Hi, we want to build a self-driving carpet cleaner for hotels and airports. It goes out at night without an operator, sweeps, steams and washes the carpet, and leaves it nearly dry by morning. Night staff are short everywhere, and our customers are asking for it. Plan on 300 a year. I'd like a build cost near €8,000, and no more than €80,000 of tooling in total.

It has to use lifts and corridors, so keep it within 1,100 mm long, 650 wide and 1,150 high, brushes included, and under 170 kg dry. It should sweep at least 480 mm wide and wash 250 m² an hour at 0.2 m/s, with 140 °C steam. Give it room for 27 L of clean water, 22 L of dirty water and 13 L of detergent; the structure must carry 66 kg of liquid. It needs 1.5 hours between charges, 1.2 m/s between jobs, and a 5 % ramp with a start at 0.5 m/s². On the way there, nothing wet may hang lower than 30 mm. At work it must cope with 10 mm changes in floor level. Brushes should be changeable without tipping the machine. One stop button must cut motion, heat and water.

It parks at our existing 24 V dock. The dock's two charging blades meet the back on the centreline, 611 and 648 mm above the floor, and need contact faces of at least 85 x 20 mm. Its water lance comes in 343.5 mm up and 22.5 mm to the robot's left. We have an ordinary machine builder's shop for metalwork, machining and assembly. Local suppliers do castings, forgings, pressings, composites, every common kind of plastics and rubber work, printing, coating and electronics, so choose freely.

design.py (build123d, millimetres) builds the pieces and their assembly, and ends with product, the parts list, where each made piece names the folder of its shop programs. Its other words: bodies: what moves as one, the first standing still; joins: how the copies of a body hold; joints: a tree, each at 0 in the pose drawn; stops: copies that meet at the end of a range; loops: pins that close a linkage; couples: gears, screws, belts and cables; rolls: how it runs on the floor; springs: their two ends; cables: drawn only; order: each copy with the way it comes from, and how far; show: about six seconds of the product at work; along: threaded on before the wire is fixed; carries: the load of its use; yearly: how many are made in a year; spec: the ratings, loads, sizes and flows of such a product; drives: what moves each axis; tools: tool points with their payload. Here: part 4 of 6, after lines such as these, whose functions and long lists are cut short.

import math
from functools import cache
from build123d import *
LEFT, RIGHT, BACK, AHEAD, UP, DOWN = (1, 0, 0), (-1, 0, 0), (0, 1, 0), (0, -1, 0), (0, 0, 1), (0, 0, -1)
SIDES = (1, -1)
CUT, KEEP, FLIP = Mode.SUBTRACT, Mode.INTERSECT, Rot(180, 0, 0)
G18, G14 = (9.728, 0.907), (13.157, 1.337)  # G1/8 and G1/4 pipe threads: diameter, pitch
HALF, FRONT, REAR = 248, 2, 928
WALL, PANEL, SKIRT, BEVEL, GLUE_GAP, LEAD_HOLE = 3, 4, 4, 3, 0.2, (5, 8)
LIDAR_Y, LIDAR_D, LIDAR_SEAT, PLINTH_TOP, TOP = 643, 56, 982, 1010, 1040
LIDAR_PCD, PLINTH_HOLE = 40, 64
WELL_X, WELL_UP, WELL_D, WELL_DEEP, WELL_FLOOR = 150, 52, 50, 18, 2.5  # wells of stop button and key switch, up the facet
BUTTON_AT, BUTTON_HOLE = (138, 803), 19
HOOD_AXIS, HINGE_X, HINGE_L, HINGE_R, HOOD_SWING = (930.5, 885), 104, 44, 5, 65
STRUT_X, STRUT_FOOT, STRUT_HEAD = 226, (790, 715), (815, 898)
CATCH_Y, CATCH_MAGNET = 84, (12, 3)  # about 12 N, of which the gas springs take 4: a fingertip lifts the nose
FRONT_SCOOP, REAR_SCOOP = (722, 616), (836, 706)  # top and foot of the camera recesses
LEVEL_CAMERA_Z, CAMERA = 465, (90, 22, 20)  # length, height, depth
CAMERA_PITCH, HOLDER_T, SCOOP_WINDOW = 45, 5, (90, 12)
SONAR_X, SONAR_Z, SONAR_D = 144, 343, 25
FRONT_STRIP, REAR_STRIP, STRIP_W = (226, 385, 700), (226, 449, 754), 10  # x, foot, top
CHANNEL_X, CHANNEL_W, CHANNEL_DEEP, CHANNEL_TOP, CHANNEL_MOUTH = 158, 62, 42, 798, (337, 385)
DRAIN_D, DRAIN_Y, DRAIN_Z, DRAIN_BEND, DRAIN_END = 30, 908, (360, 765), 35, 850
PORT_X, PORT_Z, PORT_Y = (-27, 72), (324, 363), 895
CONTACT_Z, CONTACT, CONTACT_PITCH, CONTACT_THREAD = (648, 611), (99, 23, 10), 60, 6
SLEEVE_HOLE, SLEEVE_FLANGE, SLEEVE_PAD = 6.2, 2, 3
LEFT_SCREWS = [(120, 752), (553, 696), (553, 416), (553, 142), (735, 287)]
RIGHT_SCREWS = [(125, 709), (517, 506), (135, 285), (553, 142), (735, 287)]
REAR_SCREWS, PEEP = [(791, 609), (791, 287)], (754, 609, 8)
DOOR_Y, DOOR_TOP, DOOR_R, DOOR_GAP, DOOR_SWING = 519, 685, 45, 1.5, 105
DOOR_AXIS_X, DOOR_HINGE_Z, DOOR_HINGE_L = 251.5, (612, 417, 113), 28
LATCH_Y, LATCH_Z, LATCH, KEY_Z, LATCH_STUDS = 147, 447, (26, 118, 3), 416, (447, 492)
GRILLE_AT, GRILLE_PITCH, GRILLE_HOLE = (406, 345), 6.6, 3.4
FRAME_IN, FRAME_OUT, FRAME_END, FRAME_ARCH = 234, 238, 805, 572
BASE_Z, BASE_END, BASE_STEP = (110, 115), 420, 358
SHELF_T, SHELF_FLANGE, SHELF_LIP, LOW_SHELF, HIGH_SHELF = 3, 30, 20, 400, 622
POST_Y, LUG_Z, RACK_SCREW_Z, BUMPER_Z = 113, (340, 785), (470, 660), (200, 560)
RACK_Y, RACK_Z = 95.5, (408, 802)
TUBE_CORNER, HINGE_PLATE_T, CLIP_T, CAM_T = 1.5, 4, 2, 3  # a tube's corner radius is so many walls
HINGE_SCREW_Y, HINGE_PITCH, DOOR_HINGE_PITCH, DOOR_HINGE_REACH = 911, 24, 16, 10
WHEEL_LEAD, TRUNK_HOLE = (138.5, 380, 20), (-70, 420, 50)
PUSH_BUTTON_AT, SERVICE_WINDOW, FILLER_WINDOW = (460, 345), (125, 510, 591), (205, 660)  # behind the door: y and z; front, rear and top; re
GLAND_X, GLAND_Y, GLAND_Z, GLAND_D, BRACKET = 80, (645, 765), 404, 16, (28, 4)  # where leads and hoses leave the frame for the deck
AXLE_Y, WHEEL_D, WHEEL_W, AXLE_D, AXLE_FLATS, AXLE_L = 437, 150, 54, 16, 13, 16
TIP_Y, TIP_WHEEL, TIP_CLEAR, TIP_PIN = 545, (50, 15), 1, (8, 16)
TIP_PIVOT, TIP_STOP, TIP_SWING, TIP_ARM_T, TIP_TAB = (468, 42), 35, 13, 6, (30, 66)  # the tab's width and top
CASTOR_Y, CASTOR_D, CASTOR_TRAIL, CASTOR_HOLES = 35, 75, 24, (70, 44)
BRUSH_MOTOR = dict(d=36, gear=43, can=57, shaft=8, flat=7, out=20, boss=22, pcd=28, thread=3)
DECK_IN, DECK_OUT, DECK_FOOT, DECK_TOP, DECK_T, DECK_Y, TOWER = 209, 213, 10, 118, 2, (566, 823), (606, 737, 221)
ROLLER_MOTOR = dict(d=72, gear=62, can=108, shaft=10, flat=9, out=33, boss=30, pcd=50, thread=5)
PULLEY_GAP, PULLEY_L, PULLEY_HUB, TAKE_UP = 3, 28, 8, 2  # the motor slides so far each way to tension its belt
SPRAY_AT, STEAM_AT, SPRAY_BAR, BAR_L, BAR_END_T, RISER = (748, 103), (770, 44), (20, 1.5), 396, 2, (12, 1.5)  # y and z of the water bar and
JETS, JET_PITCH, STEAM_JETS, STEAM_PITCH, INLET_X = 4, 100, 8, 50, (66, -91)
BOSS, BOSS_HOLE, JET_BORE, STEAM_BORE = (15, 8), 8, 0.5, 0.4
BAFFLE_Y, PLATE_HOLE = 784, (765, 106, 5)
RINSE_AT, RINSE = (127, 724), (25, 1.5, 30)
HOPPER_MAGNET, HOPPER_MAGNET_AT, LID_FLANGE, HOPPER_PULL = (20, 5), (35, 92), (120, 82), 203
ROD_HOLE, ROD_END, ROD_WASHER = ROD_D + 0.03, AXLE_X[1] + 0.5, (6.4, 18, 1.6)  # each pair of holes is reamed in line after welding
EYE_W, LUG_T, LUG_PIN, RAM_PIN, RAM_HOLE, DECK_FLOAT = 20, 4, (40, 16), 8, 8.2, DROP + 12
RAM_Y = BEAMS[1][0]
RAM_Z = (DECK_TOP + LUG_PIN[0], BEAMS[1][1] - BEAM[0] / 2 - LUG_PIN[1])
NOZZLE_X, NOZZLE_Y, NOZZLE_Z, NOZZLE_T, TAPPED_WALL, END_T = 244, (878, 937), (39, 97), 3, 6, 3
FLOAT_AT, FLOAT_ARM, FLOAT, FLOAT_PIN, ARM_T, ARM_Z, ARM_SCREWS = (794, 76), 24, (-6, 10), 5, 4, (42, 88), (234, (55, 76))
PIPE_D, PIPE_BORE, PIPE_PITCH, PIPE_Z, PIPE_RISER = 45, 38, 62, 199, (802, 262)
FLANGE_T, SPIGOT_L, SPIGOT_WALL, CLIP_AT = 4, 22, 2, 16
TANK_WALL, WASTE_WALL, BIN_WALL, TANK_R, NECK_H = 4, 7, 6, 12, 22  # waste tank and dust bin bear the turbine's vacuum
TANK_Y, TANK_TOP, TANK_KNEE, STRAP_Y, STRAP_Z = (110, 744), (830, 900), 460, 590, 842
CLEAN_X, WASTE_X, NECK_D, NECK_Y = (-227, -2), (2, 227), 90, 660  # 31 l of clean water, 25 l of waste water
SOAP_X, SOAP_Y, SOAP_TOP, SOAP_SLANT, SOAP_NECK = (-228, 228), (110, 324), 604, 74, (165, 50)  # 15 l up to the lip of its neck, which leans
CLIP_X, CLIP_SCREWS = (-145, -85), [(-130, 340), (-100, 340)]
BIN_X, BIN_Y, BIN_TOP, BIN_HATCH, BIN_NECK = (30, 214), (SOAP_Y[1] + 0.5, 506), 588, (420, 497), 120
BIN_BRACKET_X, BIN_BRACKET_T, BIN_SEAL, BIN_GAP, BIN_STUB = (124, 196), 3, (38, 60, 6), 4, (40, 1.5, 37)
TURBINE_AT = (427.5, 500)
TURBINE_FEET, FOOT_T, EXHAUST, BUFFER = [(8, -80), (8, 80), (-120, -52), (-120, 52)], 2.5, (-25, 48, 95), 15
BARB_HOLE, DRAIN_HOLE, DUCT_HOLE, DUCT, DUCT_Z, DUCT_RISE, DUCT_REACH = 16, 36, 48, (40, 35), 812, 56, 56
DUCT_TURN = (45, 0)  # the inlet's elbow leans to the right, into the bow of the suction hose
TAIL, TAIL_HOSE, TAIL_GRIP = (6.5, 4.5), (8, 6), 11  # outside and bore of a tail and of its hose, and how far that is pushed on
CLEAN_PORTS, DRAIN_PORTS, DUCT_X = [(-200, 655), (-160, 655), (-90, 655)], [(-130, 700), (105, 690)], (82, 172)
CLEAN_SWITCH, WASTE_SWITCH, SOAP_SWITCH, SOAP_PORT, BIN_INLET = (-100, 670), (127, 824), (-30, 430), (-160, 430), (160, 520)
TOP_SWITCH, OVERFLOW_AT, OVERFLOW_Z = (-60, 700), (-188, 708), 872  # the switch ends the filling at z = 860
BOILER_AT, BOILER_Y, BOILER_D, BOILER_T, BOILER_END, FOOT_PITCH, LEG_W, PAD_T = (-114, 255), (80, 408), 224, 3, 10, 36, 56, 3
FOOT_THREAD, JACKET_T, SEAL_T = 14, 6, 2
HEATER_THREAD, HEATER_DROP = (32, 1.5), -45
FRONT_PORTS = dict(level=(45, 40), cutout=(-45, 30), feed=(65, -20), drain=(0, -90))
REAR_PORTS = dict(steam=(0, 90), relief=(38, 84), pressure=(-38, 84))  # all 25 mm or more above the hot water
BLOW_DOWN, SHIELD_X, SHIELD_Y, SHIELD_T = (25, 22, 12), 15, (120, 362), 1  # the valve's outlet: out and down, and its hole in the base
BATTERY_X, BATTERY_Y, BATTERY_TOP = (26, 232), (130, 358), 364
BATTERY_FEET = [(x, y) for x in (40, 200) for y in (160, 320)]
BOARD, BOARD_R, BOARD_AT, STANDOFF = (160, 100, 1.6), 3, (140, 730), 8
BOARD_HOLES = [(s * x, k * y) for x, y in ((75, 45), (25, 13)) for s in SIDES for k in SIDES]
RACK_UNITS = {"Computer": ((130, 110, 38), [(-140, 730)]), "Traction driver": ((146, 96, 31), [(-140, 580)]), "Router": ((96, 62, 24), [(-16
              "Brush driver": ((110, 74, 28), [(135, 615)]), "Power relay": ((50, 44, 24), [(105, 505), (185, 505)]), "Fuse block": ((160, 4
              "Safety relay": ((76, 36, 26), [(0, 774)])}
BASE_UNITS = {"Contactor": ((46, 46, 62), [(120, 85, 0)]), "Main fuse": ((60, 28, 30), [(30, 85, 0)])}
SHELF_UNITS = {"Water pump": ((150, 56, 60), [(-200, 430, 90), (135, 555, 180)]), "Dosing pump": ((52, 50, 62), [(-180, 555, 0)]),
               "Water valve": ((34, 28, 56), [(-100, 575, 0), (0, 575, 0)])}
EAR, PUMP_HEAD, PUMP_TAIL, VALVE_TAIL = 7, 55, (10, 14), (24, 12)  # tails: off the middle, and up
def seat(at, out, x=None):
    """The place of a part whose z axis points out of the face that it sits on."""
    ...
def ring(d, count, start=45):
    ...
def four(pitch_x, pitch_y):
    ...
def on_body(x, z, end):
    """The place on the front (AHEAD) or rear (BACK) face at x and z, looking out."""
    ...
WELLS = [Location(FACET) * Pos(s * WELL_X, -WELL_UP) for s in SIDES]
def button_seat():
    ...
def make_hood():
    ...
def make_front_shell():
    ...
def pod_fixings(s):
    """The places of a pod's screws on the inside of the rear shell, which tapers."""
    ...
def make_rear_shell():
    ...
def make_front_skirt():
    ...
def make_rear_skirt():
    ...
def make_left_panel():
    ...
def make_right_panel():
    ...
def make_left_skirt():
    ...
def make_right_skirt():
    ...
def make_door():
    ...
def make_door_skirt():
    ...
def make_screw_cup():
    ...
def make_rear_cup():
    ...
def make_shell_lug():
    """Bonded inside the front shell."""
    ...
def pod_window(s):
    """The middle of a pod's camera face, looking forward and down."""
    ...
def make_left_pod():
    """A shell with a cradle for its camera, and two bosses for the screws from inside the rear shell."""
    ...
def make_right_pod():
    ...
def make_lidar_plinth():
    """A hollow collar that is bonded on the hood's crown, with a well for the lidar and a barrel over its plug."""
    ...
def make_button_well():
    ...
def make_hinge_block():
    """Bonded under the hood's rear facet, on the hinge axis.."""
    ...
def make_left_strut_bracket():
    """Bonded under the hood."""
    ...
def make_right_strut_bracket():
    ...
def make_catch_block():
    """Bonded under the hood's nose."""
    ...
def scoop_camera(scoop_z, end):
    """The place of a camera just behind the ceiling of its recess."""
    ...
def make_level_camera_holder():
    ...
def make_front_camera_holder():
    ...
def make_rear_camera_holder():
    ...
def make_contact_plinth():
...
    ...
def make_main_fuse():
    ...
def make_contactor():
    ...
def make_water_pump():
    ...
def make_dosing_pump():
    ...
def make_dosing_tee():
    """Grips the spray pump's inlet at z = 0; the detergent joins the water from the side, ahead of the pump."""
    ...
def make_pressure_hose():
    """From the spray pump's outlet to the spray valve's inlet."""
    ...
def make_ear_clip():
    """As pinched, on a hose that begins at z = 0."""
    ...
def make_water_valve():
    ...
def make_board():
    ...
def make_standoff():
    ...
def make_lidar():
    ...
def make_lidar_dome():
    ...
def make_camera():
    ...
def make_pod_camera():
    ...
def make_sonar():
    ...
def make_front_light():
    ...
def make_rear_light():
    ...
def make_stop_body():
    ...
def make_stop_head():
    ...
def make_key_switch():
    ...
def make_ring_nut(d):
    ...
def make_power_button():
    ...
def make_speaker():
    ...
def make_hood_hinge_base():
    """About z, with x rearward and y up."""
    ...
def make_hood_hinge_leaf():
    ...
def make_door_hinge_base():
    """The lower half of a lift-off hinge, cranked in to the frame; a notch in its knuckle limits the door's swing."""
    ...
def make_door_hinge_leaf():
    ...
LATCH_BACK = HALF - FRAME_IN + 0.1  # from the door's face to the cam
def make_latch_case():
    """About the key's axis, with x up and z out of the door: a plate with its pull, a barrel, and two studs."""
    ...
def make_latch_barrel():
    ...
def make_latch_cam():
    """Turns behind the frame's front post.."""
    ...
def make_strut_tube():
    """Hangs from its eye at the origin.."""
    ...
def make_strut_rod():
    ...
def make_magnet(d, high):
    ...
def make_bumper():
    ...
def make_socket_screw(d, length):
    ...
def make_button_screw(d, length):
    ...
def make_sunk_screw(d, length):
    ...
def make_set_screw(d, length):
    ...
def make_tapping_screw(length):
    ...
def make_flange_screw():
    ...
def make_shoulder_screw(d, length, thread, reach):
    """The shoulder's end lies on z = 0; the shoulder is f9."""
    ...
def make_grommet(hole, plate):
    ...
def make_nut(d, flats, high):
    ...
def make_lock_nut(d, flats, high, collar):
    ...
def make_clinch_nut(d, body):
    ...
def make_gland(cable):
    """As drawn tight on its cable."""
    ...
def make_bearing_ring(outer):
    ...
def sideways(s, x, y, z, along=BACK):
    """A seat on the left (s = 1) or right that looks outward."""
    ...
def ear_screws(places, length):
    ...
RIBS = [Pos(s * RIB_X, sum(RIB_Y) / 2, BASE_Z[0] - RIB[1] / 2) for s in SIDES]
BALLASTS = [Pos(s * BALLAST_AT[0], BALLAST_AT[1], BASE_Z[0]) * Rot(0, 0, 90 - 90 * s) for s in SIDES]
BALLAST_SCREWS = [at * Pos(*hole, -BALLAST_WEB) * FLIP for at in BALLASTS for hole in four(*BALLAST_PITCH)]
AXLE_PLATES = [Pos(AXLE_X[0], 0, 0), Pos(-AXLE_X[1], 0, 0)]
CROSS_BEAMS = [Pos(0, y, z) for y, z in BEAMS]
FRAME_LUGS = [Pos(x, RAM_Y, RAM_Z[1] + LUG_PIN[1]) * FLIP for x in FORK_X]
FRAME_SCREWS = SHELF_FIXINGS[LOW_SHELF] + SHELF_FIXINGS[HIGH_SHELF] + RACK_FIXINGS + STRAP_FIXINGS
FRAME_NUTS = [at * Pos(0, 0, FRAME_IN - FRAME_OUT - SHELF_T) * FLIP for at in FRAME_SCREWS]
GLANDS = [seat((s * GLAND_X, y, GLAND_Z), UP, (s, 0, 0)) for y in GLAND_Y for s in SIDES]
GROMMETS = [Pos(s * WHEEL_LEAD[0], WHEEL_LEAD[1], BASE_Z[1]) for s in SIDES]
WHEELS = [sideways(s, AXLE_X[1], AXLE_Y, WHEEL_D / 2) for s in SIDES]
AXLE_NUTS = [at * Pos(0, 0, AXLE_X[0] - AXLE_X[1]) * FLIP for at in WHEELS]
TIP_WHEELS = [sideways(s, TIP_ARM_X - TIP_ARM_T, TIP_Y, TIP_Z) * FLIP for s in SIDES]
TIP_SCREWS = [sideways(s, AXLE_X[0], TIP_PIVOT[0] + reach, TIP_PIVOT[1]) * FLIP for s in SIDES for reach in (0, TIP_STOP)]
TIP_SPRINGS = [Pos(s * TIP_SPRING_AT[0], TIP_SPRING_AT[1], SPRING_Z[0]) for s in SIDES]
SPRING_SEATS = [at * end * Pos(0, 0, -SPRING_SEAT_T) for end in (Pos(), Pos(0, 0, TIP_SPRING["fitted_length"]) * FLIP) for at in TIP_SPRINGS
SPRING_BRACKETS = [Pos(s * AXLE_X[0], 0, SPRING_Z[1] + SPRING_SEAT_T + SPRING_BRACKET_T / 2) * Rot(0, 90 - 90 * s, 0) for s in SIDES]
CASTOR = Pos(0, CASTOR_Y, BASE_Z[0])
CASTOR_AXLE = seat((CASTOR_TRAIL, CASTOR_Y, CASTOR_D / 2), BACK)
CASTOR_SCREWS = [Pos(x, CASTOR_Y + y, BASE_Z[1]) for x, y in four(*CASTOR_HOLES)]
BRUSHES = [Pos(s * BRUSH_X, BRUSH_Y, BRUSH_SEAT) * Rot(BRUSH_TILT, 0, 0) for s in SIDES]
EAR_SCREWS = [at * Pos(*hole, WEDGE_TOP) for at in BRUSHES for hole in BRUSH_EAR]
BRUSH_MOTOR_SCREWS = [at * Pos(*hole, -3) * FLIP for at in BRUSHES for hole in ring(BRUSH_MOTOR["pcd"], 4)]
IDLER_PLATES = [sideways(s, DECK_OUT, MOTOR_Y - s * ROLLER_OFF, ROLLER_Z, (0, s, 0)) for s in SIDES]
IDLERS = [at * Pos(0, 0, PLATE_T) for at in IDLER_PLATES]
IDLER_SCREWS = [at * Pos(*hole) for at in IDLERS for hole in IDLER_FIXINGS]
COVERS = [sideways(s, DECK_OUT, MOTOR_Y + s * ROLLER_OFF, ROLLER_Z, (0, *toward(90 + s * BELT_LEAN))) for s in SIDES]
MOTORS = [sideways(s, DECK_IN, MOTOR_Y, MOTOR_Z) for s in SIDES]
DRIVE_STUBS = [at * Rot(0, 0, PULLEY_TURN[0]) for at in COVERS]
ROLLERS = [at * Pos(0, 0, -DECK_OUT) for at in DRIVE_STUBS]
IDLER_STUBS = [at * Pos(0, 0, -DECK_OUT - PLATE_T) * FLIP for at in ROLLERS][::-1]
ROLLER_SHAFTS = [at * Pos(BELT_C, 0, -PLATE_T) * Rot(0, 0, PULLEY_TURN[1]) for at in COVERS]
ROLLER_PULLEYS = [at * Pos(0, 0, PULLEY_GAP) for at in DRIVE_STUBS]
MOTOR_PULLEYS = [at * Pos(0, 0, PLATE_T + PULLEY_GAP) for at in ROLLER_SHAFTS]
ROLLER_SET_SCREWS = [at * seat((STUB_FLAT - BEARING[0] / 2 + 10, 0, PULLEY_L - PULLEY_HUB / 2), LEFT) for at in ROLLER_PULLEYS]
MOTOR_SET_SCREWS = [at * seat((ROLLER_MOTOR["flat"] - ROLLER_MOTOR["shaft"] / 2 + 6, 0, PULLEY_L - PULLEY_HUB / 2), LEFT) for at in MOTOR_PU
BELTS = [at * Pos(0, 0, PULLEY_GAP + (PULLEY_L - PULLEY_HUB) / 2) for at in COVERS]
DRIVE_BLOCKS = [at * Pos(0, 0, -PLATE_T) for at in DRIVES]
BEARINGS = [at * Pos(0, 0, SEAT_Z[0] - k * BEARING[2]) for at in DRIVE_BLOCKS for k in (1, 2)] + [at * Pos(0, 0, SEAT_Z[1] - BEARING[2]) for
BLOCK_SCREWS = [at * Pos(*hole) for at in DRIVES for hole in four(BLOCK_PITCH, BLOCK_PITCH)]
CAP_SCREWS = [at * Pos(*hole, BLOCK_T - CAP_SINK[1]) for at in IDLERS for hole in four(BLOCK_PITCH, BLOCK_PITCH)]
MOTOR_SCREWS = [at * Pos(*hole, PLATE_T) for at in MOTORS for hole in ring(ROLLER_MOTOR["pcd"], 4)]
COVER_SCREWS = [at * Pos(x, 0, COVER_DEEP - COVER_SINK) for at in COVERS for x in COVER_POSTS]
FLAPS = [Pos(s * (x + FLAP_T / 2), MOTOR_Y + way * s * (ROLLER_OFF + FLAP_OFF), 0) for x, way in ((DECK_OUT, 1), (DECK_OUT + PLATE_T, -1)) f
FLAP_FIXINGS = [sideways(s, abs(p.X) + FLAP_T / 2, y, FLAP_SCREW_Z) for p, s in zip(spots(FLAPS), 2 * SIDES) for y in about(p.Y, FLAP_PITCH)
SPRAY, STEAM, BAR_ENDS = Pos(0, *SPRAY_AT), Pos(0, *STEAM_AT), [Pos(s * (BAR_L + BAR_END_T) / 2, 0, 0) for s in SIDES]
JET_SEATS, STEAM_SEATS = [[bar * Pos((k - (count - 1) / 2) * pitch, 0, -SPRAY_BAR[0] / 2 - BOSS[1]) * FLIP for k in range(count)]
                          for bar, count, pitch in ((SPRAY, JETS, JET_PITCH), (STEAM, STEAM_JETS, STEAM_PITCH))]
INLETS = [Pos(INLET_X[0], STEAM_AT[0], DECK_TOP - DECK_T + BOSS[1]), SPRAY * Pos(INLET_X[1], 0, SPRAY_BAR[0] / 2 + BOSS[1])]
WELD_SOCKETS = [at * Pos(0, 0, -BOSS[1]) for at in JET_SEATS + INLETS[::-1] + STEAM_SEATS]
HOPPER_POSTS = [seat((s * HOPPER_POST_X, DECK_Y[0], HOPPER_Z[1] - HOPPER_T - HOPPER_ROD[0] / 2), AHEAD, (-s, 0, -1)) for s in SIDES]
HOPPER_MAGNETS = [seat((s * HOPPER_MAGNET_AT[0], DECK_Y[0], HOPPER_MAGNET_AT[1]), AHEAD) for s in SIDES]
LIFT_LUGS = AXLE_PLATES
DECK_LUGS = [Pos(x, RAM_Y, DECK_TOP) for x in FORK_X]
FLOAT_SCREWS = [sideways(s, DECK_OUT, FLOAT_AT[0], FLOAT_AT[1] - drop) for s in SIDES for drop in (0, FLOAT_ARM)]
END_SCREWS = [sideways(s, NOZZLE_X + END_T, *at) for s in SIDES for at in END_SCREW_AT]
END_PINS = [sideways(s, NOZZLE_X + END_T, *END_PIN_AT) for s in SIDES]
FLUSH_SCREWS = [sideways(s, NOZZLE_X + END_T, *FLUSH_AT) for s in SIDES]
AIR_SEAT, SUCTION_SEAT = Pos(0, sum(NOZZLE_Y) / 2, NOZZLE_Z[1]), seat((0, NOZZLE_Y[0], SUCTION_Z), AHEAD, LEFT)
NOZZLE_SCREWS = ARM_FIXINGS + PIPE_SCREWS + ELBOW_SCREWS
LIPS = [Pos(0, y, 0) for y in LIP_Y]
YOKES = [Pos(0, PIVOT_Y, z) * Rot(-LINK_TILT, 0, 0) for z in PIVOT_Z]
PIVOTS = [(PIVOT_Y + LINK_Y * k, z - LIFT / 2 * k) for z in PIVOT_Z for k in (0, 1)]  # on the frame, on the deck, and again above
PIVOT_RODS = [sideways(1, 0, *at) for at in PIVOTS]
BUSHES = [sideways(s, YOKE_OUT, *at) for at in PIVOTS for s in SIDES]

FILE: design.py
ROD_ENDS = [sideways(s, ROD_END, *at) for at in PIVOTS for s in SIDES]
ROD_SCREWS = [at * Pos(0, 0, ROD_WASHER[2]) for at in ROD_ENDS]
RAM = Pos(0, RAM_Y, RAM_Z[1])
RAM_PINS = [sideways(1, -15, RAM_Y, z) for z in RAM_Z]

# Tanks, boiler and air
FILL_SEAT = Pos(sum(CLEAN_X) / 2, NECK_Y, TANK_TOP[1])
HATCH, BIN_SEAT = Pos(sum(WASTE_X) / 2, NECK_Y, TANK_TOP[1]), sideways(1, BIN_X[1], *BIN_HATCH)
SOAP_SEAT = seat((SOAP_X[1] - SOAP_SLANT / 2, SOAP_NECK[0], SOAP_TOP - SOAP_SLANT / 2), (1, 0, 1))
OVERFLOW, TOP_SWITCH_SEAT = Pos(*OVERFLOW_AT, HIGH_SHELF) * FLIP, Pos(*TOP_SWITCH, TANK_TOP[1])
BARBS = [Pos(*at, HIGH_SHELF) * FLIP for at in CLEAN_PORTS] + [seat((SOAP_PORT[0], SOAP_Y[1], SOAP_PORT[1]), BACK)]
DRAINS = [Pos(*at, HIGH_SHELF) * FLIP for at in DRAIN_PORTS]
DUCTS = [seat((x, TANK_Y[1], DUCT_Z), BACK, UP) for x in DUCT_X]
DUCT_ELBOWS = [at * Rot(0, 0, turn) for at, turn in zip(DUCTS, DUCT_TURN)]
SUCTION_TAIL = DUCT_ELBOWS[0] * seat((-DUCT_DROP, 0, DUCT_OUT), RIGHT)
STANDPIPES = [at * Pos(0, 0, -DUCT_IN) for at in DUCTS]
PIPE_MOUTHS = [at * Pos(DUCT_RISE, 0, -DUCT_REACH) * FLIP for at in STANDPIPES]
SWITCHES = [seat((x, y, z), BACK) for (x, z), y in ((CLEAN_SWITCH, TANK_Y[1]), (SOAP_SWITCH, SOAP_Y[1]), (WASTE_SWITCH, TANK_Y[1]))]
CLIP_FIXINGS = [Pos(*at, LOW_SHELF + CLIP_T) for at in CLIP_SCREWS]
BIN_PORT = seat((BIN_INLET[0], BIN_Y[1], BIN_INLET[1]), BACK)
BIN_FIXINGS = [Pos(x, BIN_Y[1] + BIN_GAP + 14, LOW_SHELF + BIN_BRACKET_T) for x in (BIN_BRACKET_X[0] + 8, BIN_BRACKET_X[1] - 8)]
FILTER, BIN_OUTLET = sideways(1, BIN_X[0] + BIN_WALL + 3, *TURBINE_AT), seat((BIN_X[0], *TURBINE_AT), RIGHT)
CLEAN_HOLES = [([FILL_SEAT], NECK_D), (BARBS[:-1] + [SWITCHES[0], TOP_SWITCH_SEAT], BARB_HOLE), ([DRAINS[0], OVERFLOW], DRAIN_HOLE)]
WASTE_HOLES = [([HATCH], NECK_D), (SWITCHES[2:], BARB_HOLE), (DRAINS[1:], DRAIN_HOLE), (DUCTS, DUCT_HOLE)]
SOAP_HOLES = [([SOAP_SEAT], SOAP_NECK[1]), (BARBS[-1:] + SWITCHES[1:2], BARB_HOLE)]
BIN_HOLES = [([BIN_SEAT], BIN_NECK), ([BIN_OUTLET], DUCT_HOLE), ([BIN_PORT], BIN_SEAL[0])]
TURBINE = Pos(0, *TURBINE_AT)
DRYER = seat((EXHAUST[0], TURBINE_AT[0] + EXHAUST[2], TURBINE_AT[1] + EXHAUST[1]), BACK, LEFT)
CUFF_CLIPS = [DRYER * Pos(0, 0, s * 8 - CLIP_AT) for s in SIDES]
BUFFERS = [Pos(x, TURBINE_AT[0] + y, LOW_SHELF) for x, y in TURBINE_FEET]
BOILER = Pos(BOILER_AT[0], 0, BOILER_AT[1])
BOILER_PADS = [Pos(BOILER_AT[0], y, BASE_Z[1]) for y in (BOILER_Y[0] + BOILER_END / 2, BOILER_Y[1] - BOILER_END / 2)]
BOILER_SCREWS = [at * Pos(x, 0, BASE_Z[0] - BASE_Z[1]) * FLIP for at in BOILER_PADS for x, _ in BOILER_FEET]
PORTS = {name: BOILER * seat((x, BOILER_Y[0] - SEAL_T, z), AHEAD, LEFT) for name, (x, z) in {**FRONT_PORTS, "heater": (0, HEATER_DROP)}.items()}
PORTS |= {name: BOILER * seat((x, BOILER_Y[1] + SEAL_T, z), BACK, RIGHT) for name, (x, z) in REAR_PORTS.items()}
PORT_SEALS = [PORTS[name] for name in FRONT_PORTS | REAR_PORTS]
BLOW_DOWN_OUTLET = PORTS["drain"] * Pos(0, -BLOW_DOWN[1], BLOW_DOWN[0])
SHIELD_SCREWS = [Pos(SHIELD_X - 15, y, BASE_Z[1] + SHIELD_T) for y in (SHIELD_Y[0] + 25, SHIELD_Y[1] - 25)]

DRAIN_TOPS = [Pos(s * CHANNEL_X, DRAIN_Y, DRAIN_Z[1]) for s in SIDES]
COUPLER = seat((sum(PORT_X) / 2, PORT_Y, sum(PORT_Z) / 2), BACK)

# Supply and control
BATTERY_POLES = [(x, BATTERY_Y[0], 300) for x in (40, 170)]
BATTERY_SCREWS = [Pos(*at, BASE_Z[0]) * FLIP for at in BATTERY_FEET]
UNITS = {name: [seat((x, RACK_Y, z), AHEAD, LEFT) for x, z in places] for name, (size, places) in RACK_UNITS.items()}
UNITS |= {name: [Pos(x, y, z) * Rot(0, 0, turn) for x, y, turn in places] for units, z in ((BASE_UNITS, BASE_Z[1]), (SHELF_UNITS, LOW_SHELF)) for name, (size, places) in units.items()}
RACK_UNIT_SCREWS, BASE_SCREWS, SHELF_UNIT_SCREWS = [[at for name in units for at in ear_screws(UNITS[name], units[name][0][0])] for units in (RACK_UNITS, BASE_UNITS, SHELF_UNITS)]
RACK_NUTS = [at * Pos(0, 0, -2 - SHELF_T) * FLIP for at in RACK_UNIT_SCREWS]
SHELF_NUTS = [Pos(p.X, p.Y, LOW_SHELF - SHELF_T) * FLIP for p in spots(SHELF_UNIT_SCREWS + CLIP_FIXINGS + BUFFERS + BIN_FIXINGS)]
TEE, PUMP_OUTLET = [UNITS["Water pump"][1] * Pos((SHELF_UNITS["Water pump"][0][0] - PUMP_HEAD) / 2, s * PUMP_TAIL[0], SHELF_UNITS["Water pump"][0][2] + PUMP_TAIL[1]) for s in SIDES]
VALVE_INLET = UNITS["Water valve"][0] * seat((0, -VALVE_TAIL[0], VALVE_TAIL[1]), AHEAD, UP)
PRESSURE_ENDS = [at * Pos(0, 0, -TAIL_GRIP) for at in (PUMP_OUTLET, VALVE_INLET)]
BOARD_SEAT = seat((BOARD_AT[0], RACK_Y - STANDOFF, BOARD_AT[1]), AHEAD, LEFT)
STANDOFFS = [BOARD_SEAT * Pos(*at, -STANDOFF) for at in BOARD_HOLES]

# Covers and what they carry
CUPS = [sideways(s, FRAME_OUT, *at) for s, places in zip(SIDES, (LEFT_SCREWS, RIGHT_SCREWS)) for at in places]
REAR_CUPS = [sideways(s, FRAME_OUT, *at) for s in SIDES for at in REAR_SCREWS]
SHELL_LUGS = [sideways(s, FRAME_OUT, POST_Y, z) for s in SIDES for z in LUG_Z]
SONARS = [on_body(s * SONAR_X, SONAR_Z, AHEAD) for s in SIDES]
CAMERAS = [seat((0, FRONT + 0.5, LEVEL_CAMERA_Z), AHEAD, LEFT), scoop_camera(FRONT_SCOOP, AHEAD), scoop_camera(REAR_SCOOP, BACK)]
CAMERA_SCREWS = [at * Pos(s * CAMERA_PITCH / 2, 0, -CAMERA[2] - HOLDER_T) * FLIP for at in CAMERAS for s in SIDES]
FRONT_LIGHTS, REAR_LIGHTS = [[on_body(s * strip[0], sum(strip[1:]) / 2, end) for s in SIDES] for strip, end in ((FRONT_STRIP, AHEAD), (REAR_STRIP, BACK))]
CONTACTS = [seat((0, REAR, z), BACK, LEFT) for z in CONTACT_Z]
SLEEVES = [at * Pos(s * CONTACT_PITCH / 2, 0, -WALL - SLEEVE_PAD) * FLIP for at in CONTACTS for s in SIDES]
CONTACT_SCREWS = [at * Pos(0, 0, SLEEVE_FLANGE) for at in SLEEVES]
POD_FIXINGS = pod_fixings(1) + pod_fixings(-1)
LIDAR = Pos(0, LIDAR_Y, LIDAR_SEAT)
LIDAR_SCREWS = [LIDAR * Pos(*at, -4) * FLIP for at in ring(LIDAR_PCD, 3, 90)]
CONTROLS = [at * Pos(0, 0, -WELL_DEEP) for at in WELLS]
HOOD_HINGES = [seat((s * HINGE_X, *HOOD_AXIS), LEFT, BACK) for s in SIDES]
HOOD_HINGE_SCREWS = [Pos(s * HINGE_X + k * HINGE_PITCH / 2, HINGE_SCREW_Y, HOOD_AXIS[1] - HINGE_R - HINGE_PLATE_T) * FLIP for s in SIDES for k in SIDES]
LEAF_SCREWS = [Pos(s * HINGE_X + k * HINGE_PITCH / 2, HOOD_AXIS[0] - 38, HOOD_AXIS[1] + HINGE_R - 2.5) * FLIP for s in SIDES for k in SIDES]
STRUTS = [seat((s * STRUT_X, *STRUT_HEAD), Vector(0, *STRUT_HEAD) - Vector(0, *STRUT_FOOT), LEFT) for s in SIDES]
STRUT_HEADS = [sideways(s, STRUT_X - 5, *STRUT_HEAD) for s in SIDES]
STRUT_FEET = [sideways(s, FRAME_IN, *STRUT_FOOT) * FLIP for s in SIDES]
DOOR_HINGES = [Pos(DOOR_AXIS_X, DOOR_Y, z) for z in DOOR_HINGE_Z]
DOOR_HINGE_SCREWS = [sideways(1, FRAME_OUT + 2, DOOR_Y + DOOR_HINGE_REACH, z + s * DOOR_HINGE_PITCH / 2) for z in DOOR_HINGE_Z for s in SIDES]
LOCK = sideways(1, HALF, LATCH_Y, KEY_Z, UP)
LATCH_NUTS = [sideways(1, HALF - PANEL, LATCH_Y, z) * FLIP for z in LATCH_STUDS]
BUMPERS = [sideways(1, HALF - PANEL, POST_Y, z) for z in BUMPER_Z]
PUSH_BUTTON = sideways(1, FRAME_OUT, *PUSH_BUTTON_AT)


if __name__ == "__main__":
    assembly = Compound(children=[
        Location() * make_base(),  # Base-1
        *[at * make_rib() for at in RIBS],  # Rib
        *[at * make_ballast() for at in BALLASTS],  # Ballast
        *[at * make_socket_screw(5, 20) for at in BALLAST_SCREWS],  # Ballast screw
        *[at * make_axle_plate() for at in AXLE_PLATES],  # Axle plate
        *[at * make_spring_bracket() for at in SPRING_BRACKETS],  # Spring bracket
        Location() * make_left_frame(),  # Left frame-1
        Location() * make_right_frame(),  # Right frame-1
        *[at * make_beam() for at in CROSS_BEAMS],  # Beam
        Location() * make_hinge_plate(),  # Hinge plate-1
        *[at * make_frame_lug() for at in FRAME_LUGS],  # Frame lug
        *[at * make_gland_bracket() for at in GLANDS],  # Gland bracket
        *[at * make_gland(5.5) for at in GLANDS[:2]],  # Lead gland
        *[at * make_gland(10) for at in GLANDS[2:]],  # Hose gland
        *[at * Pos(0, 0, -BRACKET[1]) * FLIP * make_nut(GLAND_D, 22, 5) for at in GLANDS],  # Gland nut
        Location() * make_low_shelf(),  # Low shelf-1
        Location() * make_high_shelf(),  # High shelf-1
        Location() * make_rack(),  # Rack-1
        Location() * make_tank_strap(),  # Tank strap-1
        Location() * make_tank_clip(),  # Tank clip-1
        *[at * make_button_screw(5, 10) for at in FRAME_SCREWS],  # Frame screw
        *[at * make_clinch_nut(5, 8.7) for at in FRAME_NUTS],  # Frame nut
        *[at * make_clinch_nut(4, 7.9) for at in SHELF_NUTS],  # Shelf nut
        *[at * make_clinch_nut(4, 7.9) for at in RACK_NUTS],  # Rack nut
        *[at * make_button_screw(4, 8) for at in CLIP_FIXINGS],  # Clip screw
        *[at * make_grommet(WHEEL_LEAD[2], BASE_Z[1] - BASE_Z[0]) for at in GROMMETS],  # Base grommet
        Pos(*TRUNK_HOLE[:2], LOW_SHELF) * make_grommet(TRUNK_HOLE[2], SHELF_T),  # Shelf grommet-1
        Pos(BLOW_DOWN_OUTLET.position.X, BLOW_DOWN_OUTLET.position.Y, BASE_Z[1]) * make_grommet(BLOW_DOWN[2], BASE_Z[1] - BASE_Z[0]),  # Drain grommet-1
        *[at * make_wheel_stator() for at in WHEELS],  # Wheel stator
        *[at * make_wheel_rotor() for at in WHEELS],  # Wheel rotor
        *[at * make_tyre() for at in WHEELS],  # Tyre
        *[at * make_nut(AXLE_D, 24, 8) for at in AXLE_NUTS],  # Axle nut
        *[at * make_tip_wheel() for at in TIP_WHEELS],  # Anti-tip wheel
        *[at * make_shoulder_screw(*TIP_PIN, 6, 6) for at in TIP_WHEELS],  # Anti-tip pin
        Location() * make_left_tip_arm(),  # Left anti-tip arm-1
        Location() * make_right_tip_arm(),  # Right anti-tip arm-1
        *[at * make_shoulder_screw(TIP_PIN[0], TIP_ARM_T + 1, 6, 6) for at in TIP_SCREWS],  # Anti-tip screw
        *[at * make_tip_spring() for at in TIP_SPRINGS],  # Anti-tip spring
        *[at * make_spring_seat() for at in SPRING_SEATS],  # Spring seat
        CASTOR * make_castor_plate(),  # Castor plate-1
        CASTOR * make_castor_fork(),  # Castor fork-1
        CASTOR_AXLE * make_castor_wheels(),  # Castor wheels-1
        *[at * make_socket_screw(6, 12) for at in CASTOR_SCREWS],  # Castor screw
        *[at * make_brush_housing() for at in BRUSHES],  # Brush housing
        *[at * make_brush_wedge() for at in BRUSHES],  # Brush wedge
        *[at * make_tapping_screw(19) for at in EAR_SCREWS],  # Housing screw
        *[at * FLIP * make_brush_motor() for at in BRUSHES],  # Brush motor
        *[at * FLIP * make_brush_shaft() for at in BRUSHES],  # Brush motor shaft
        *[at * make_socket_screw(3, 8) for at in BRUSH_MOTOR_SCREWS],  # Brush motor screw
        *[at * make_side_brush() for at in BRUSHES],  # Side brush
        Location() * make_deck_hood(),  # Deck hood-1
        Location() * make_left_deck_plate(),  # Left deck plate-1
        Location() * make_right_deck_plate(),  # Right deck plate-1
        Pos(0, BAFFLE_Y, 0) * make_rear_baffle(),  # Rear baffle-1
        SPRAY * make_spray_bar(),  # Spray bar-1
        STEAM * make_steam_bar(),  # Steam bar-1
        STEAM * Pos(INLET_X[0], 0, SPRAY_BAR[0] / 2) * make_steam_riser(),  # Steam riser-1
        *[at * make_bar_end() for at in BAR_ENDS],  # Bar end
        *[at * make_weld_socket() for at in WELD_SOCKETS],  # Weld socket
        *[at * make_lift_lug() for at in LIFT_LUGS],  # Lift lug
        *[at * make_deck_lug() for at in DECK_LUGS],  # Deck lug
        Pos(*RINSE_AT, DECK_TOP) * make_rinse_stub(),  # Rinse stub-1
        Pos(*RINSE_AT, DECK_TOP + RINSE[2]) * make_rinse_cap(),  # Rinse cap-1
        *[at * make_jet() for at in JET_SEATS],  # Jet
        *[at * make_steam_jet() for at in STEAM_SEATS],  # Steam jet
        *[at * make_inlet() for at in INLETS],  # Spray inlet
        *[at * make_side_flap() for at in FLAPS],  # Side flap
        *[at * make_button_screw(4, 6) for at in FLAP_FIXINGS],  # Flap screw
        *[at * make_drive_block() for at in DRIVE_BLOCKS],  # Drive block
        *[at * make_sunk_screw(4, 12) for at in BLOCK_SCREWS],  # Block screw
        *[at * make_idler_plate() for at in IDLER_PLATES],  # Idler plate
        *[at * make_sunk_screw(4, 8) for at in IDLER_SCREWS],  # Idler plate screw
        *[at * make_idler_cap() for at in IDLERS],  # Idler cap
        *[at * make_socket_screw(4, 10) for at in CAP_SCREWS],  # Cap screw
        *[at * make_bearing_ring(True) for at in BEARINGS],  # Bearing outer ring
        *[at * make_bearing_ring(False) for at in BEARINGS],  # Bearing inner ring
        *[at * make_drive_stub() for at in DRIVE_STUBS],  # Drive stub
        *[at * make_idler_stub() for at in IDLER_STUBS],  # Idler stub
        *[at * make_roller() for at in ROLLERS],  # Roller
        *[at * make_roller_motor() for at in MOTORS],  # Roller motor
        *[at * make_roller_shaft() for at in ROLLER_SHAFTS],  # Roller motor shaft
        *[at * make_button_screw(5, 12) for at in MOTOR_SCREWS],  # Roller motor screw
        *[at * make_roller_pulley() for at in ROLLER_PULLEYS],  # Roller pulley
        *[at * make_motor_pulley() for at in MOTOR_PULLEYS],  # Motor pulley
        *[at * make_set_screw(5, 10) for at in ROLLER_SET_SCREWS],  # Roller set screw
        *[at * make_set_screw(4, 6) for at in MOTOR_SET_SCREWS],  # Motor set screw
        *[at * make_belt() for at in BELTS],  # Belt
        *[at * make_belt_cover() for at in COVERS],  # Belt cover
        *[at * make_socket_screw(4, 30) for at in COVER_SCREWS],  # Cover screw
        Location() * make_hopper(),  # Hopper-1
        Location() * make_hopper_lid(),  # Hopper lid-1
        *[at * make_hopper_post() for at in HOPPER_POSTS],  # Hopper post
        Location() * make_hopper_handle(),  # Hopper handle-1
        *[at * make_magnet(*HOPPER_MAGNET) for at in HOPPER_MAGNETS],  # Hopper magnet
        AIR_SEAT * make_air_spigot(),  # Air spigot-1
        Location() * make_air_hose(),  # Air hose-1
        AIR_SEAT * make_hose_clip(PIPE_D),  # Air hose clip-1
        Location() * make_nozzle(),  # Nozzle-1
        Location() * make_left_end_plate(),  # Left end plate-1
        Location() * make_right_end_plate(),  # Right end plate-1
        *[at * make_sunk_screw(3, 10) for at in END_SCREWS],  # End plate screw
        *[at * make_end_pin() for at in END_PINS],  # End pin
        *[at * Pos(0, 0, -END_T) * FLIP * make_socket_screw(4, 10) for at in END_PINS],  # End pin screw
        *[at * make_button_screw(3, 6) for at in FLUSH_SCREWS],  # Flush screw
        *[at * make_lip() for at in LIPS],  # Lip
        Location() * make_left_arm(),  # Left arm-1
        Location() * make_right_arm(),  # Right arm-1
        *[at * make_socket_screw(4, 10) for at in NOZZLE_SCREWS],  # Nozzle screw
        *[at * make_shoulder_screw(FLOAT_PIN, ARM_T + 1, 4, 4) for at in FLOAT_SCREWS],  # Float screw
        SUCTION_SEAT * make_suction_spigot(),  # Suction spigot-1
        Location() * make_suction_hose(),  # Suction hose-1
        Pos(0, *ELBOW_END) * Rot(0, 0, 90) * make_hose_clip(PIPE_D),  # Suction hose clip-1
        *[at * make_yoke() for at in YOKES],  # Yoke
        *[at * make_pivot_rod() for at in PIVOT_RODS],  # Pivot rod
        *[at * make_bush() for at in BUSHES],  # Bush
        *[at * make_button_screw(6, 16) for at in ROD_SCREWS],  # Rod screw
        *[at * make_rod_washer() for at in ROD_ENDS],  # Rod washer
        RAM * make_ram_case(),  # Lift actuator-1
        RAM * make_ram_rod(),  # Lift actuator rod-1
        *[at * make_shoulder_screw(RAM_PIN, 30, 6, 11) for at in RAM_PINS],  # Actuator pin
        *[at * FLIP * make_lock_nut(6, 10, 5.2, 7) for at in RAM_PINS],  # Actuator nut
        Location() * make_clean_tank(),  # Clean water tank-1
        Location() * make_waste_tank(),  # Waste water tank-1
        Location() * make_soap_tank(),  # Detergent tank-1
        Location() * make_dust_bin(),  # Dust bin-1
        Location() * make_bin_bracket(),  # Bin bracket-1
        *[at * make_button_screw(4, 8) for at in BIN_FIXINGS],  # Bin bracket screw

        BIN_PORT * Pos(0, 0, BIN_GAP) * FLIP * make_bin_seal(),  # Bin seal-1
        BIN_SEAT * make_neck(BIN_NECK, BIN_WALL),  # Bin neck-1
        BIN_SEAT * make_screw_cap(BIN_NECK),  # Bin cap-1
        *[at * make_neck(NECK_D) for at in (FILL_SEAT, HATCH)],  # Tank neck
        SOAP_SEAT * make_neck(SOAP_NECK[1]),  # Detergent neck-1
        FILL_SEAT * make_screw_cap(NECK_D),  # Fill cap-1
        HATCH * make_screw_cap(NECK_D),  # Hatch cap-1
        SOAP_SEAT * make_screw_cap(SOAP_NECK[1]),  # Detergent cap-1
        *[at * make_barb() for at in BARBS],  # Hose tail
        *[at * make_drain_tail() for at in DRAINS],  # Drain tail
        OVERFLOW * make_overflow(),  # Overflow pipe-1
        *[at * make_duct_elbow() for at in DUCT_ELBOWS],  # Duct elbow
        *[at * make_pipe_grommet(WASTE_WALL) for at in DUCTS],  # Duct grommet
        *[at * make_standpipe() for at in STANDPIPES],  # Standpipe
        PIPE_MOUTHS[0] * Rot(0, 0, 110) * make_inlet_bend(),  # Inlet bend-1
        PIPE_MOUTHS[1] * make_float_cage(),  # Float cage-1
        PIPE_MOUTHS[1] * make_float_ball(),  # Float ball-1
        BIN_OUTLET * make_pipe_grommet(BIN_WALL),  # Bin grommet-1
        BIN_PORT * Pos(0, 0, BIN_GAP + BIN_BRACKET_T) * make_bin_spigot(),  # Bin spigot-1
        *[at * make_level_switch(TANK_WALL) for at in SWITCHES[:2]],  # Level switch
        SWITCHES[2] * make_level_switch(WASTE_WALL),  # Full switch-1
        TOP_SWITCH_SEAT * make_level_switch(TANK_WALL),  # Top switch-1
        FILTER * make_filter(),  # Filter-1
        TURBINE * make_turbine(),  # Turbine-1
        DRYER * make_dryer(),  # Dryer-1
        DRYER * make_dryer_cuff(),  # Dryer cuff-1
        *[at * make_hose_clip(50) for at in CUFF_CLIPS],  # Cuff clip
        *[at * make_buffer() for at in BUFFERS],  # Buffer
        *[at * Pos(0, 0, BUFFER + FOOT_T) * make_button_screw(4, 6) for at in BUFFERS],  # Turbine screw
        BOILER * make_boiler_shell(),  # Boiler shell-1
        BOILER * make_boiler_front(),  # Boiler front-1
        BOILER * make_boiler_back(),  # Boiler back-1
        BOILER * make_boiler_jacket(),  # Boiler jacket-1
        *[at * make_boiler_pad() for at in BOILER_PADS],  # Boiler pad
        *[at * make_socket_screw(5, 20) for at in BOILER_SCREWS],  # Boiler screw
        *[at * make_bonded_seal(13.74, 20.57) for at in PORT_SEALS],  # Port seal
        PORTS["heater"] * make_bonded_seal(32.7, 40),  # Heater seal-1
        PORTS["heater"] * make_heater(),  # Heater-1
        PORTS["level"] * make_level_probe(),  # Level probe-1
        PORTS["cutout"] * make_cutout(),  # Thermal cut-out-1
        PORTS["feed"] * make_check_valve(),  # Check valve-1
        PORTS["drain"] * make_blow_down_valve(),  # Blow-down valve-1
        PORTS["steam"] * make_steam_valve(),  # Steam valve-1
        PORTS["relief"] * make_relief_valve(),  # Relief valve-1
        PORTS["pressure"] * make_pressure_sensor(),  # Pressure sensor-1
        Location() * make_heat_shield(),  # Heat shield-1
        *[at * make_button_screw(4, 6) for at in SHIELD_SCREWS],  # Shield screw
        Location() * make_battery(),  # Battery-1
        *[at * make_button_screw(8, 16) for at in BATTERY_SCREWS],  # Battery screw
        *[at * make_computer() for at in UNITS["Computer"]],  # Computer
        *[at * make_traction_driver() for at in UNITS["Traction driver"]],  # Traction driver
        *[at * make_brush_driver() for at in UNITS["Brush driver"]],  # Brush driver
        *[at * make_power_relay() for at in UNITS["Power relay"]],  # Power relay
        *[at * make_fuse_block() for at in UNITS["Fuse block"]],  # Fuse block
        *[at * make_router() for at in UNITS["Router"]],  # Router
        *[at * make_safety_relay() for at in UNITS["Safety relay"]],  # Safety relay
        PUSH_BUTTON * make_power_button(),  # Brake release button-1
        *[at * make_contactor() for at in UNITS["Contactor"]],  # Contactor
        *[at * make_main_fuse() for at in UNITS["Main fuse"]],  # Main fuse
        *[at * make_water_pump() for at in UNITS["Water pump"]],  # Water pump
        *[at * make_dosing_pump() for at in UNITS["Dosing pump"]],  # Dosing pump
        TEE * make_dosing_tee(),  # Dosing tee-1
        *[at * make_water_valve() for at in UNITS["Water valve"]],  # Water valve
        Location() * make_pressure_hose(),  # Pressure hose-1
        *[at * make_ear_clip() for at in PRESSURE_ENDS],  # Ear clip
        *[at * make_button_screw(4, 8) for at in RACK_UNIT_SCREWS],  # Rack unit screw
        *[at * make_button_screw(4, 6) for at in BASE_SCREWS],  # Base unit screw
        *[at * make_button_screw(4, 8) for at in SHELF_UNIT_SCREWS],  # Shelf unit screw
        BOARD_SEAT * make_board(),  # Control board-1
        *[at * make_standoff() for at in STANDOFFS],  # Standoff
        *[at * Pos(0, 0, STANDOFF + BOARD[2]) * make_button_screw(3, 6) for at in STANDOFFS],  # Board screw
        Location() * make_front_shell(),  # Front shell-1
        Location() * make_front_skirt(),  # Front skirt-1
        *[at * make_shell_lug() for at in SHELL_LUGS],  # Shell lug
        *[at * Pos(0, 0, HALF - PANEL - FRAME_OUT) * make_sunk_screw(4, 10) for at in SHELL_LUGS],  # Lug screw
        *[at * make_sonar() for at in SONARS],  # Sonar
        *[at * make_front_light() for at in FRONT_LIGHTS],  # Front light
        *[at * make_camera() for at in CAMERAS],  # Camera
        CAMERAS[0] * make_level_camera_holder(),  # Level camera holder-1
        CAMERAS[1] * make_front_camera_holder(),  # Front camera holder-1
        CAMERAS[2] * make_rear_camera_holder(),  # Rear camera holder-1
        *[at * make_socket_screw(3, 8) for at in CAMERA_SCREWS],  # Camera screw
        Location() * make_rear_shell(),  # Rear shell-1
        Location() * make_rear_skirt(),  # Rear skirt-1
        *[at * make_rear_cup() for at in REAR_CUPS],  # Rear cup
        *[at * make_rear_light() for at in REAR_LIGHTS],  # Rear light
        Location() * make_left_pod(),  # Left pod-1
        Location() * make_right_pod(),  # Right pod-1
        *[pod_window(s) * make_pod_camera() for s in SIDES],  # Pod camera
        *[at * make_tapping_screw(13) for at in POD_FIXINGS],  # Pod screw
        *[at * make_contact_plinth() for at in CONTACTS],  # Contact plinth
        *[at * Pos(0, 0, 3) * make_contact_bar() for at in CONTACTS],  # Contact bar
        *[at * make_contact_sleeve() for at in SLEEVES],  # Contact sleeve
        *[at * make_socket_screw(4, 16) for at in CONTACT_SCREWS],  # Contact screw
        *[at * make_contact_pad() for at in SLEEVES],  # Contact pad
        *[at * make_hose_plug() for at in DRAIN_TOPS],  # Hose plug
        *[at * make_hose_holder() for at in DRAIN_TOPS],  # Hose holder
        *[at * make_drain_hose() for at in DRAIN_TOPS],  # Drain hose
        Location() * make_port_box(),  # Port box-1
        COUPLER * make_dock_coupler(),  # Dock coupler-1
        COUPLER * Pos(0, 0, -4) * FLIP * make_nut(16, 24, 8),  # Coupler nut-1
        Location() * make_left_panel(),  # Left panel-1
        Location() * make_right_panel(),  # Right panel-1
        Location() * make_left_skirt(),  # Left skirt-1
        Location() * make_right_skirt(),  # Right skirt-1
        *[at * make_screw_cup() for at in CUPS],  # Screw cup
        *[at * Pos(0, 0, 2.5) * make_button_screw(4, 8) for at in CUPS + REAR_CUPS],  # Panel screw
        Location() * make_door(),  # Door-1
        Location() * make_door_skirt(),  # Door skirt-1
        *[at * make_door_hinge_base() for at in DOOR_HINGES],  # Door hinge base
        *[at * make_door_hinge_leaf() for at in DOOR_HINGES],  # Door hinge leaf
        *[at * make_button_screw(4, 6) for at in DOOR_HINGE_SCREWS],  # Door hinge screw
        LOCK * make_latch_case(),  # Latch case-1
        LOCK * make_latch_barrel(),  # Latch barrel-1
        LOCK * Pos(0, 0, -LATCH_BACK) * make_latch_cam(),  # Latch cam-1
        LOCK * Pos(0, 0, -LATCH_BACK - CAM_T) * FLIP * make_flange_screw(),  # Cam screw-1
        *[at * make_lock_nut(4, 7, 3.2, 5) for at in LATCH_NUTS],  # Latch nut
        *[at * make_bumper() for at in BUMPERS],  # Bumper
        sideways(1, FRAME_OUT, *GRILLE_AT) * make_speaker(),  # Speaker-1
        Location() * make_hood(),  # Hood-1
        Pos(0, LIDAR_Y) * make_lidar_plinth(),  # Lidar plinth-1
        LIDAR * make_lidar(),  # Lidar-1
        LIDAR * make_lidar_dome(),  # Lidar dome-1
        *[at * make_socket_screw(3, 10) for at in LIDAR_SCREWS],  # Lidar screw
        *[at * make_button_well() for at in WELLS],  # Button well
        CONTROLS[0] * make_stop_body(),  # Stop button-1
        CONTROLS[0] * make_stop_head(),  # Stop button head-1
        CONTROLS[1] * make_key_switch(),  # Key switch-1
        *[at * Pos(0, 0, -WELL_FLOOR) * FLIP * make_ring_nut(22) for at in CONTROLS],  # Ring nut
        button_seat() * make_power_button(),  # Power button-1
        button_seat() * Pos(0, 0, -WALL) * FLIP * make_ring_nut(BUTTON_HOLE),  # Button nut-1
        PUSH_BUTTON * Pos(0, 0, FRAME_IN - FRAME_OUT) * FLIP * make_ring_nut(BUTTON_HOLE),  # Button nut-2
        *[Pos(s * HINGE_X, *HOOD_AXIS) * make_hinge_block() for s in SIDES],  # Hinge block
        *[at * make_hood_hinge_base() for at in HOOD_HINGES],  # Hood hinge base
        *[at * make_hood_hinge_leaf() for at in HOOD_HINGES],  # Hood hinge leaf
        *[at * make_tapping_screw(13) for at in LEAF_SCREWS],  # Leaf screw
        *[at * make_button_screw(4, 8) for at in HOOD_HINGE_SCREWS],  # Hood hinge screw
        Location() * make_left_strut_bracket(),  # Left strut bracket-1
        Location() * make_right_strut_bracket(),  # Right strut bracket-1
        *[at * make_strut_tube() for at in STRUTS],  # Gas spring
        *[at * make_strut_rod() for at in STRUTS],  # Gas spring rod
        *[at * make_shoulder_screw(6, 12, 5, 13) for at in STRUT_HEADS],  # Strut screw
        *[at * Pos(0, 0, -6) * FLIP * make_lock_nut(5, 8, 4.7, 6.2) for at in STRUT_HEADS],  # Strut nut
        *[at * make_shoulder_screw(6, 12, 4, 4) for at in STRUT_FEET],  # Strut foot screw
        Location() * make_catch_block(),  # Catch block-1
        Pos(0, CATCH_Y, RACK_Z[1]) * make_magnet(*CATCH_MAGNET),  # Magnet-1
    ])


def each(name, which):
    """The copies of a piece: as many as there are places, or those with these numbers."""
    return [f"{name}-{k}" for k in (which if isinstance(which, (range, tuple)) else range(1, len(which) + 1))]


def first(*names):
    return [f"{name}-1" for name in names]


def made(name, material, finish):
    return {name: {"folder": name.lower().replace(" ", "_").replace("-", "_"), "material": material, "finish": finish}}


def all_made(material, finish, *names):
    return {name: entry for n in names for name, entry in made(n, material, finish).items()}


def bought(what, material, finish, grams, *threads, **more):
    return {"bought": what, "material": material, "finish": finish, "grams": grams, **({"threads": list(threads)} if threads else {}), **more}


def standard(what, *names, finish="blackened stainless steel"):
    return {name: {"bought": what, "finish": finish} for name in names}


def male(size, start, end, at=(0, 0)):
    return {"male": True, "d": size[0], "pitch": size[1], "from": [*at, start], "to": [*at, end]}


def female(size, start, end, at=(0, 0)):
    return {**male(size, start, end, at), "male": False}


def thread_at(place, size, start, end, outside=False):
    return {"male": outside, "d": size[0], "pitch": size[1], "from": list((place * Pos(0, 0, start)).position), "to": list((place * Pos(0, 0, end)).position)}


def port(what, finish, grams, size=G14):
    return bought(what, finish, finish, grams, male(size, 0, -PORT_THREAD))


def gland(cable):
    return bought(f"nylon cable gland M16 x 1.5 with a long thread, for {cable}", "pa6", BLACK, 7, male(M16, 0, -12))


def put(copies, way=None, travel=80, **more):
    return {"put": [copies] if isinstance(copies, str) else copies, **({"from": list(way), "travel": travel} if way else {}), **more}


def fit(name, places, which=None, travel=40):
    """Steps that put copies in along the z axes of their places; those that look the same way share a step."""
    ways = {}
    for k in which or range(1, len(places) + 1):
        ways.setdefault(tuple(round(c, 4) + 0.0 for c in places[k - 1].z_axis.direction), []).append(f"{name}-{k}")
    return [put(copies, way, travel) for way, copies in ways.items()]


def group(name, steps, way=None, travel=80, **more):
    return [{"group": name, "steps": steps}, put("@" + name, way, travel, **more)]


def joined(kind, to, *copies):
    return [[copy, to, kind] for copy in copies]


def hinge(name, on, moves, at, axis, **more):
    return {"name": name, "type": "hinge", "on": on, "moves": moves, "at": list(at), "axis": list(axis), **more}


M3, M4, M5, M6, M8, M16, M22 = (3, 0.5), (4, 0.7), (5, 0.8), (6, 1), (8, 1.25), (16, 1.5), (22, 1.5)
GREY, BLACK, POWDER, STEEL, STAINLESS = "#66686a paint", "black plastic", "#26272a paint", "mild steel S235", "stainless steel 304"
HAND = ("left", "right")
ROLLER_NAMES = ("rear", "front")
FLOAT_UNIT = "float shut-off with screen and a push-fit spigot for 40 mm pipe"
HUB_MOTOR = "geared hub motor 24 V 250 W, 150 mm, with encoder and spring brake"
CASTOR_UNIT = "sprung twin-wheel swivel castor 75 mm, 150 kg"
BRUSH_UNIT, ROLLER_UNIT = "planetary gear motor 36 mm, 24 V 25 W, 90 rpm, grooved shaft", "planetary gear motor 72 mm, 24 V 150 W, 225 rpm"
RAM_UNIT = "electric linear actuator 24 V, 1000 N, 10 mm/s, stroke 65, self-locking"
STRUT_UNIT = "gas spring with eyes 6/15, stroke 120, length 300, 60 N"
STOP_UNIT, LIDAR_UNIT = "latching mushroom stop switch, 22 mm bush, two NC channels 24 V 3 A", "hemispherical 3D lidar, 32 lines, 12 V 8 W, Ethernet"
LATCH_UNIT, HOOD_HINGE, DOOR_HINGE = "cabinet latch with pull and quarter-turn key barrel", "stainless hinge 44 mm", "cranked lift-off hinge 28 mm with a stop at 105 degrees"

PIECES = {
    **all_made(STEEL, "black paint", "Base", "Rib", "Ballast", "Axle plate", "Left frame", "Right frame", "Beam", "Hinge plate", "Frame lug", "Low shelf", "High shelf", "Rack",
               "Tank strap", "Tank clip", "Yoke", "Gland bracket", "Spring bracket", "Left anti-tip arm", "Right anti-tip arm"),
    **all_made(STAINLESS, POWDER, "Deck hood", "Left deck plate", "Right deck plate", "Idler plate", "Rear baffle", "Spray bar", "Steam bar", "Steam riser", "Bar end",
               "Lift lug", "Deck lug", "Rinse stub", "Hopper post", "Hopper", "Hopper handle", "Left arm", "Right arm"),
    **made("Hopper lid", "stainless steel 430", POWDER),
    **made("Anti-tip spring", "spring steel", "zinc steel"),
    **all_made(STAINLESS, "stainless steel", "Boiler shell", "Boiler front", "Boiler back", "Latch cam", "Heat shield", "Bin bracket", "Bin spigot"),
    **all_made("stainless steel 303", "stainless steel", "Drive stub", "Idler stub", "Pivot rod"),
    **all_made("aluminium 6061-T6", POWDER, "Drive block", "Idler cap", "End pin", "Left end plate", "Right end plate"),
    **all_made("aluminium 6063-T6", POWDER, "Nozzle"),
    **all_made("rubber EPDM", "black rubber", "Side flap", "Lip"),
    **all_made("HDPE", "white plastic", "Clean water tank", "Detergent tank"),
    **all_made("HDPE", "dark grey plastic", "Waste water tank", "Dust bin"),
    **all_made("ABS", GREY, "Hood", "Front shell", "Rear shell", "Left panel", "Right panel", "Door"),
    **all_made("ABS", BLACK, "Front skirt", "Rear skirt", "Left skirt", "Right skirt", "Door skirt", "Brush housing", "Belt cover"),
    **all_made("PA12", GREY, "Left pod", "Right pod", "Lidar plinth", "Button well", "Contact plinth"),
    **all_made("PA12", BLACK, "Brush wedge", "Suction spigot", "Air spigot", "Spring seat", "Hose holder", "Screw cup", "Rear cup", "Shell lug", "Level camera holder", "Front camera holder",
               "Rear camera holder", "Hose plug", "Port box", "Hinge block", "Left strut bracket", "Right strut bracket", "Catch block"),
    **made("Boiler pad", "phenolic laminate", "brown plastic"),
    **made("Contact bar", "copper", "nickel"),
    **made("Control board", "FR4", "green"),
    "Wheel stator": bought(HUB_MOTOR, "steel", "zinc steel", 2300, male(M16, -5, 1 - AXLE_L)),
    "Wheel rotor": bought(HUB_MOTOR, "aluminium", "black paint", 1100),
    "Tyre": bought(HUB_MOTOR, "polyurethane", "black rubber", 380),
    "Anti-tip wheel": bought("nylon wheel 50 x 15, plain bore 8, 100 kg", "pa6", BLACK, 32),
    "Anti-tip pin": bought("shoulder screw 8 x 16, M6 x 6", "alloy steel 12.9", "blackened steel", 12, male(M6, 0, -6)),
    "Anti-tip screw": bought("shoulder screw 8 x 7, M6 x 6", "alloy steel 12.9", "blackened steel", 9, male(M6, 0, -6)),
    "Castor plate": bought(CASTOR_UNIT, "steel", "black paint", 480, *[female(M6, 0, -6, at) for at in four(*CASTOR_HOLES)]),
    "Castor fork": bought(CASTOR_UNIT, "steel", "black paint", 560),
    "Castor wheels": bought(CASTOR_UNIT, "polyurethane on aluminium", BLACK, 330),
    "Brush motor": bought(BRUSH_UNIT, "steel", "zinc steel", 430, *[female(M3, 0, -6, at) for at in ring(BRUSH_MOTOR["pcd"], 4)]),
    "Brush motor shaft": bought(BRUSH_UNIT, "steel", "steel", 12),
    "Side brush": bought("side brush 196 mm, soft nylon tufts with 13 mm of floor preload, hub with a spring ring for a grooved 8 mm flatted shaft", "nylon on polypropylene", BLACK, 105),
    "Roller": bought("carpet roller brush 88 x 392, nylon tufts, hexagon 17 sockets", "nylon on polypropylene", BLACK, 950),
    "Roller motor": bought(ROLLER_UNIT, "steel", "black paint", 2600, *[female(M5, 0, -10, at) for at in ring(ROLLER_MOTOR["pcd"], 4)]),
    "Roller motor shaft": bought(ROLLER_UNIT, "steel", "steel", 27),
    "Roller pulley": bought("timing pulley HTD 5M, 30 teeth, 15 mm belt, D-bore 12, without flanges", "aluminium 6061", "aluminium", 93, thread_at(seat((0, 0, PULLEY_L - PULLEY_HUB / 2), LEFT), M5, 5, 16.5)),
    "Motor pulley": bought("timing pulley HTD 5M, 20 teeth, 15 mm belt, D-bore 10", "aluminium 6061", "aluminium", 40, thread_at(seat((0, 0, PULLEY_L - PULLEY_HUB / 2), LEFT), M4, 4, 11.5)),
    "Belt": bought("timing belt round-tooth 5 mm, 15 wide, endless, 390 long, 78 teeth", "rubber", "black rubber", 20, flexible=True),
    "Jet": bought("deflector flat-fan nozzle G1/8, 0.5 mm, 110 degrees, thread coated with sealant", "stainless steel", "stainless steel", 13, male(G18, 0, 0.5 - BOSS[1])),
    "Steam jet": bought("flat-fan steam nozzle G1/8, 0.4 mm, 120 degrees, thread coated with sealant", "stainless steel", "stainless steel", 13, male(G18, 0, 0.5 - BOSS[1])),
    "Spray inlet": bought("check valve G1/8 with a compression end for 10 mm hose, thread coated with sealant", "brass", "black steel", 36, male(G18, 0, -7)),
    "Weld socket": bought("weld socket G1/8, 15 x 8", STAINLESS, POWDER, 6.5, female(G18, 0, BOSS[1])),
    "Rinse cap": bought("push-on cap for 25 mm tube", "rubber EPDM", "black rubber", 3),
    "Air hose": bought("reinforced air hose 38 x 45, preformed end", "rubber EPDM", "black rubber", 125, flexible=True),
    "Suction hose": bought("reinforced suction hose 38 x 45, preformed end", "rubber EPDM", "black rubber", 110, flexible=True),
    "Air hose clip": bought("worm-drive hose clip 32 to 50, band 9", "stainless steel", "black steel", 18),
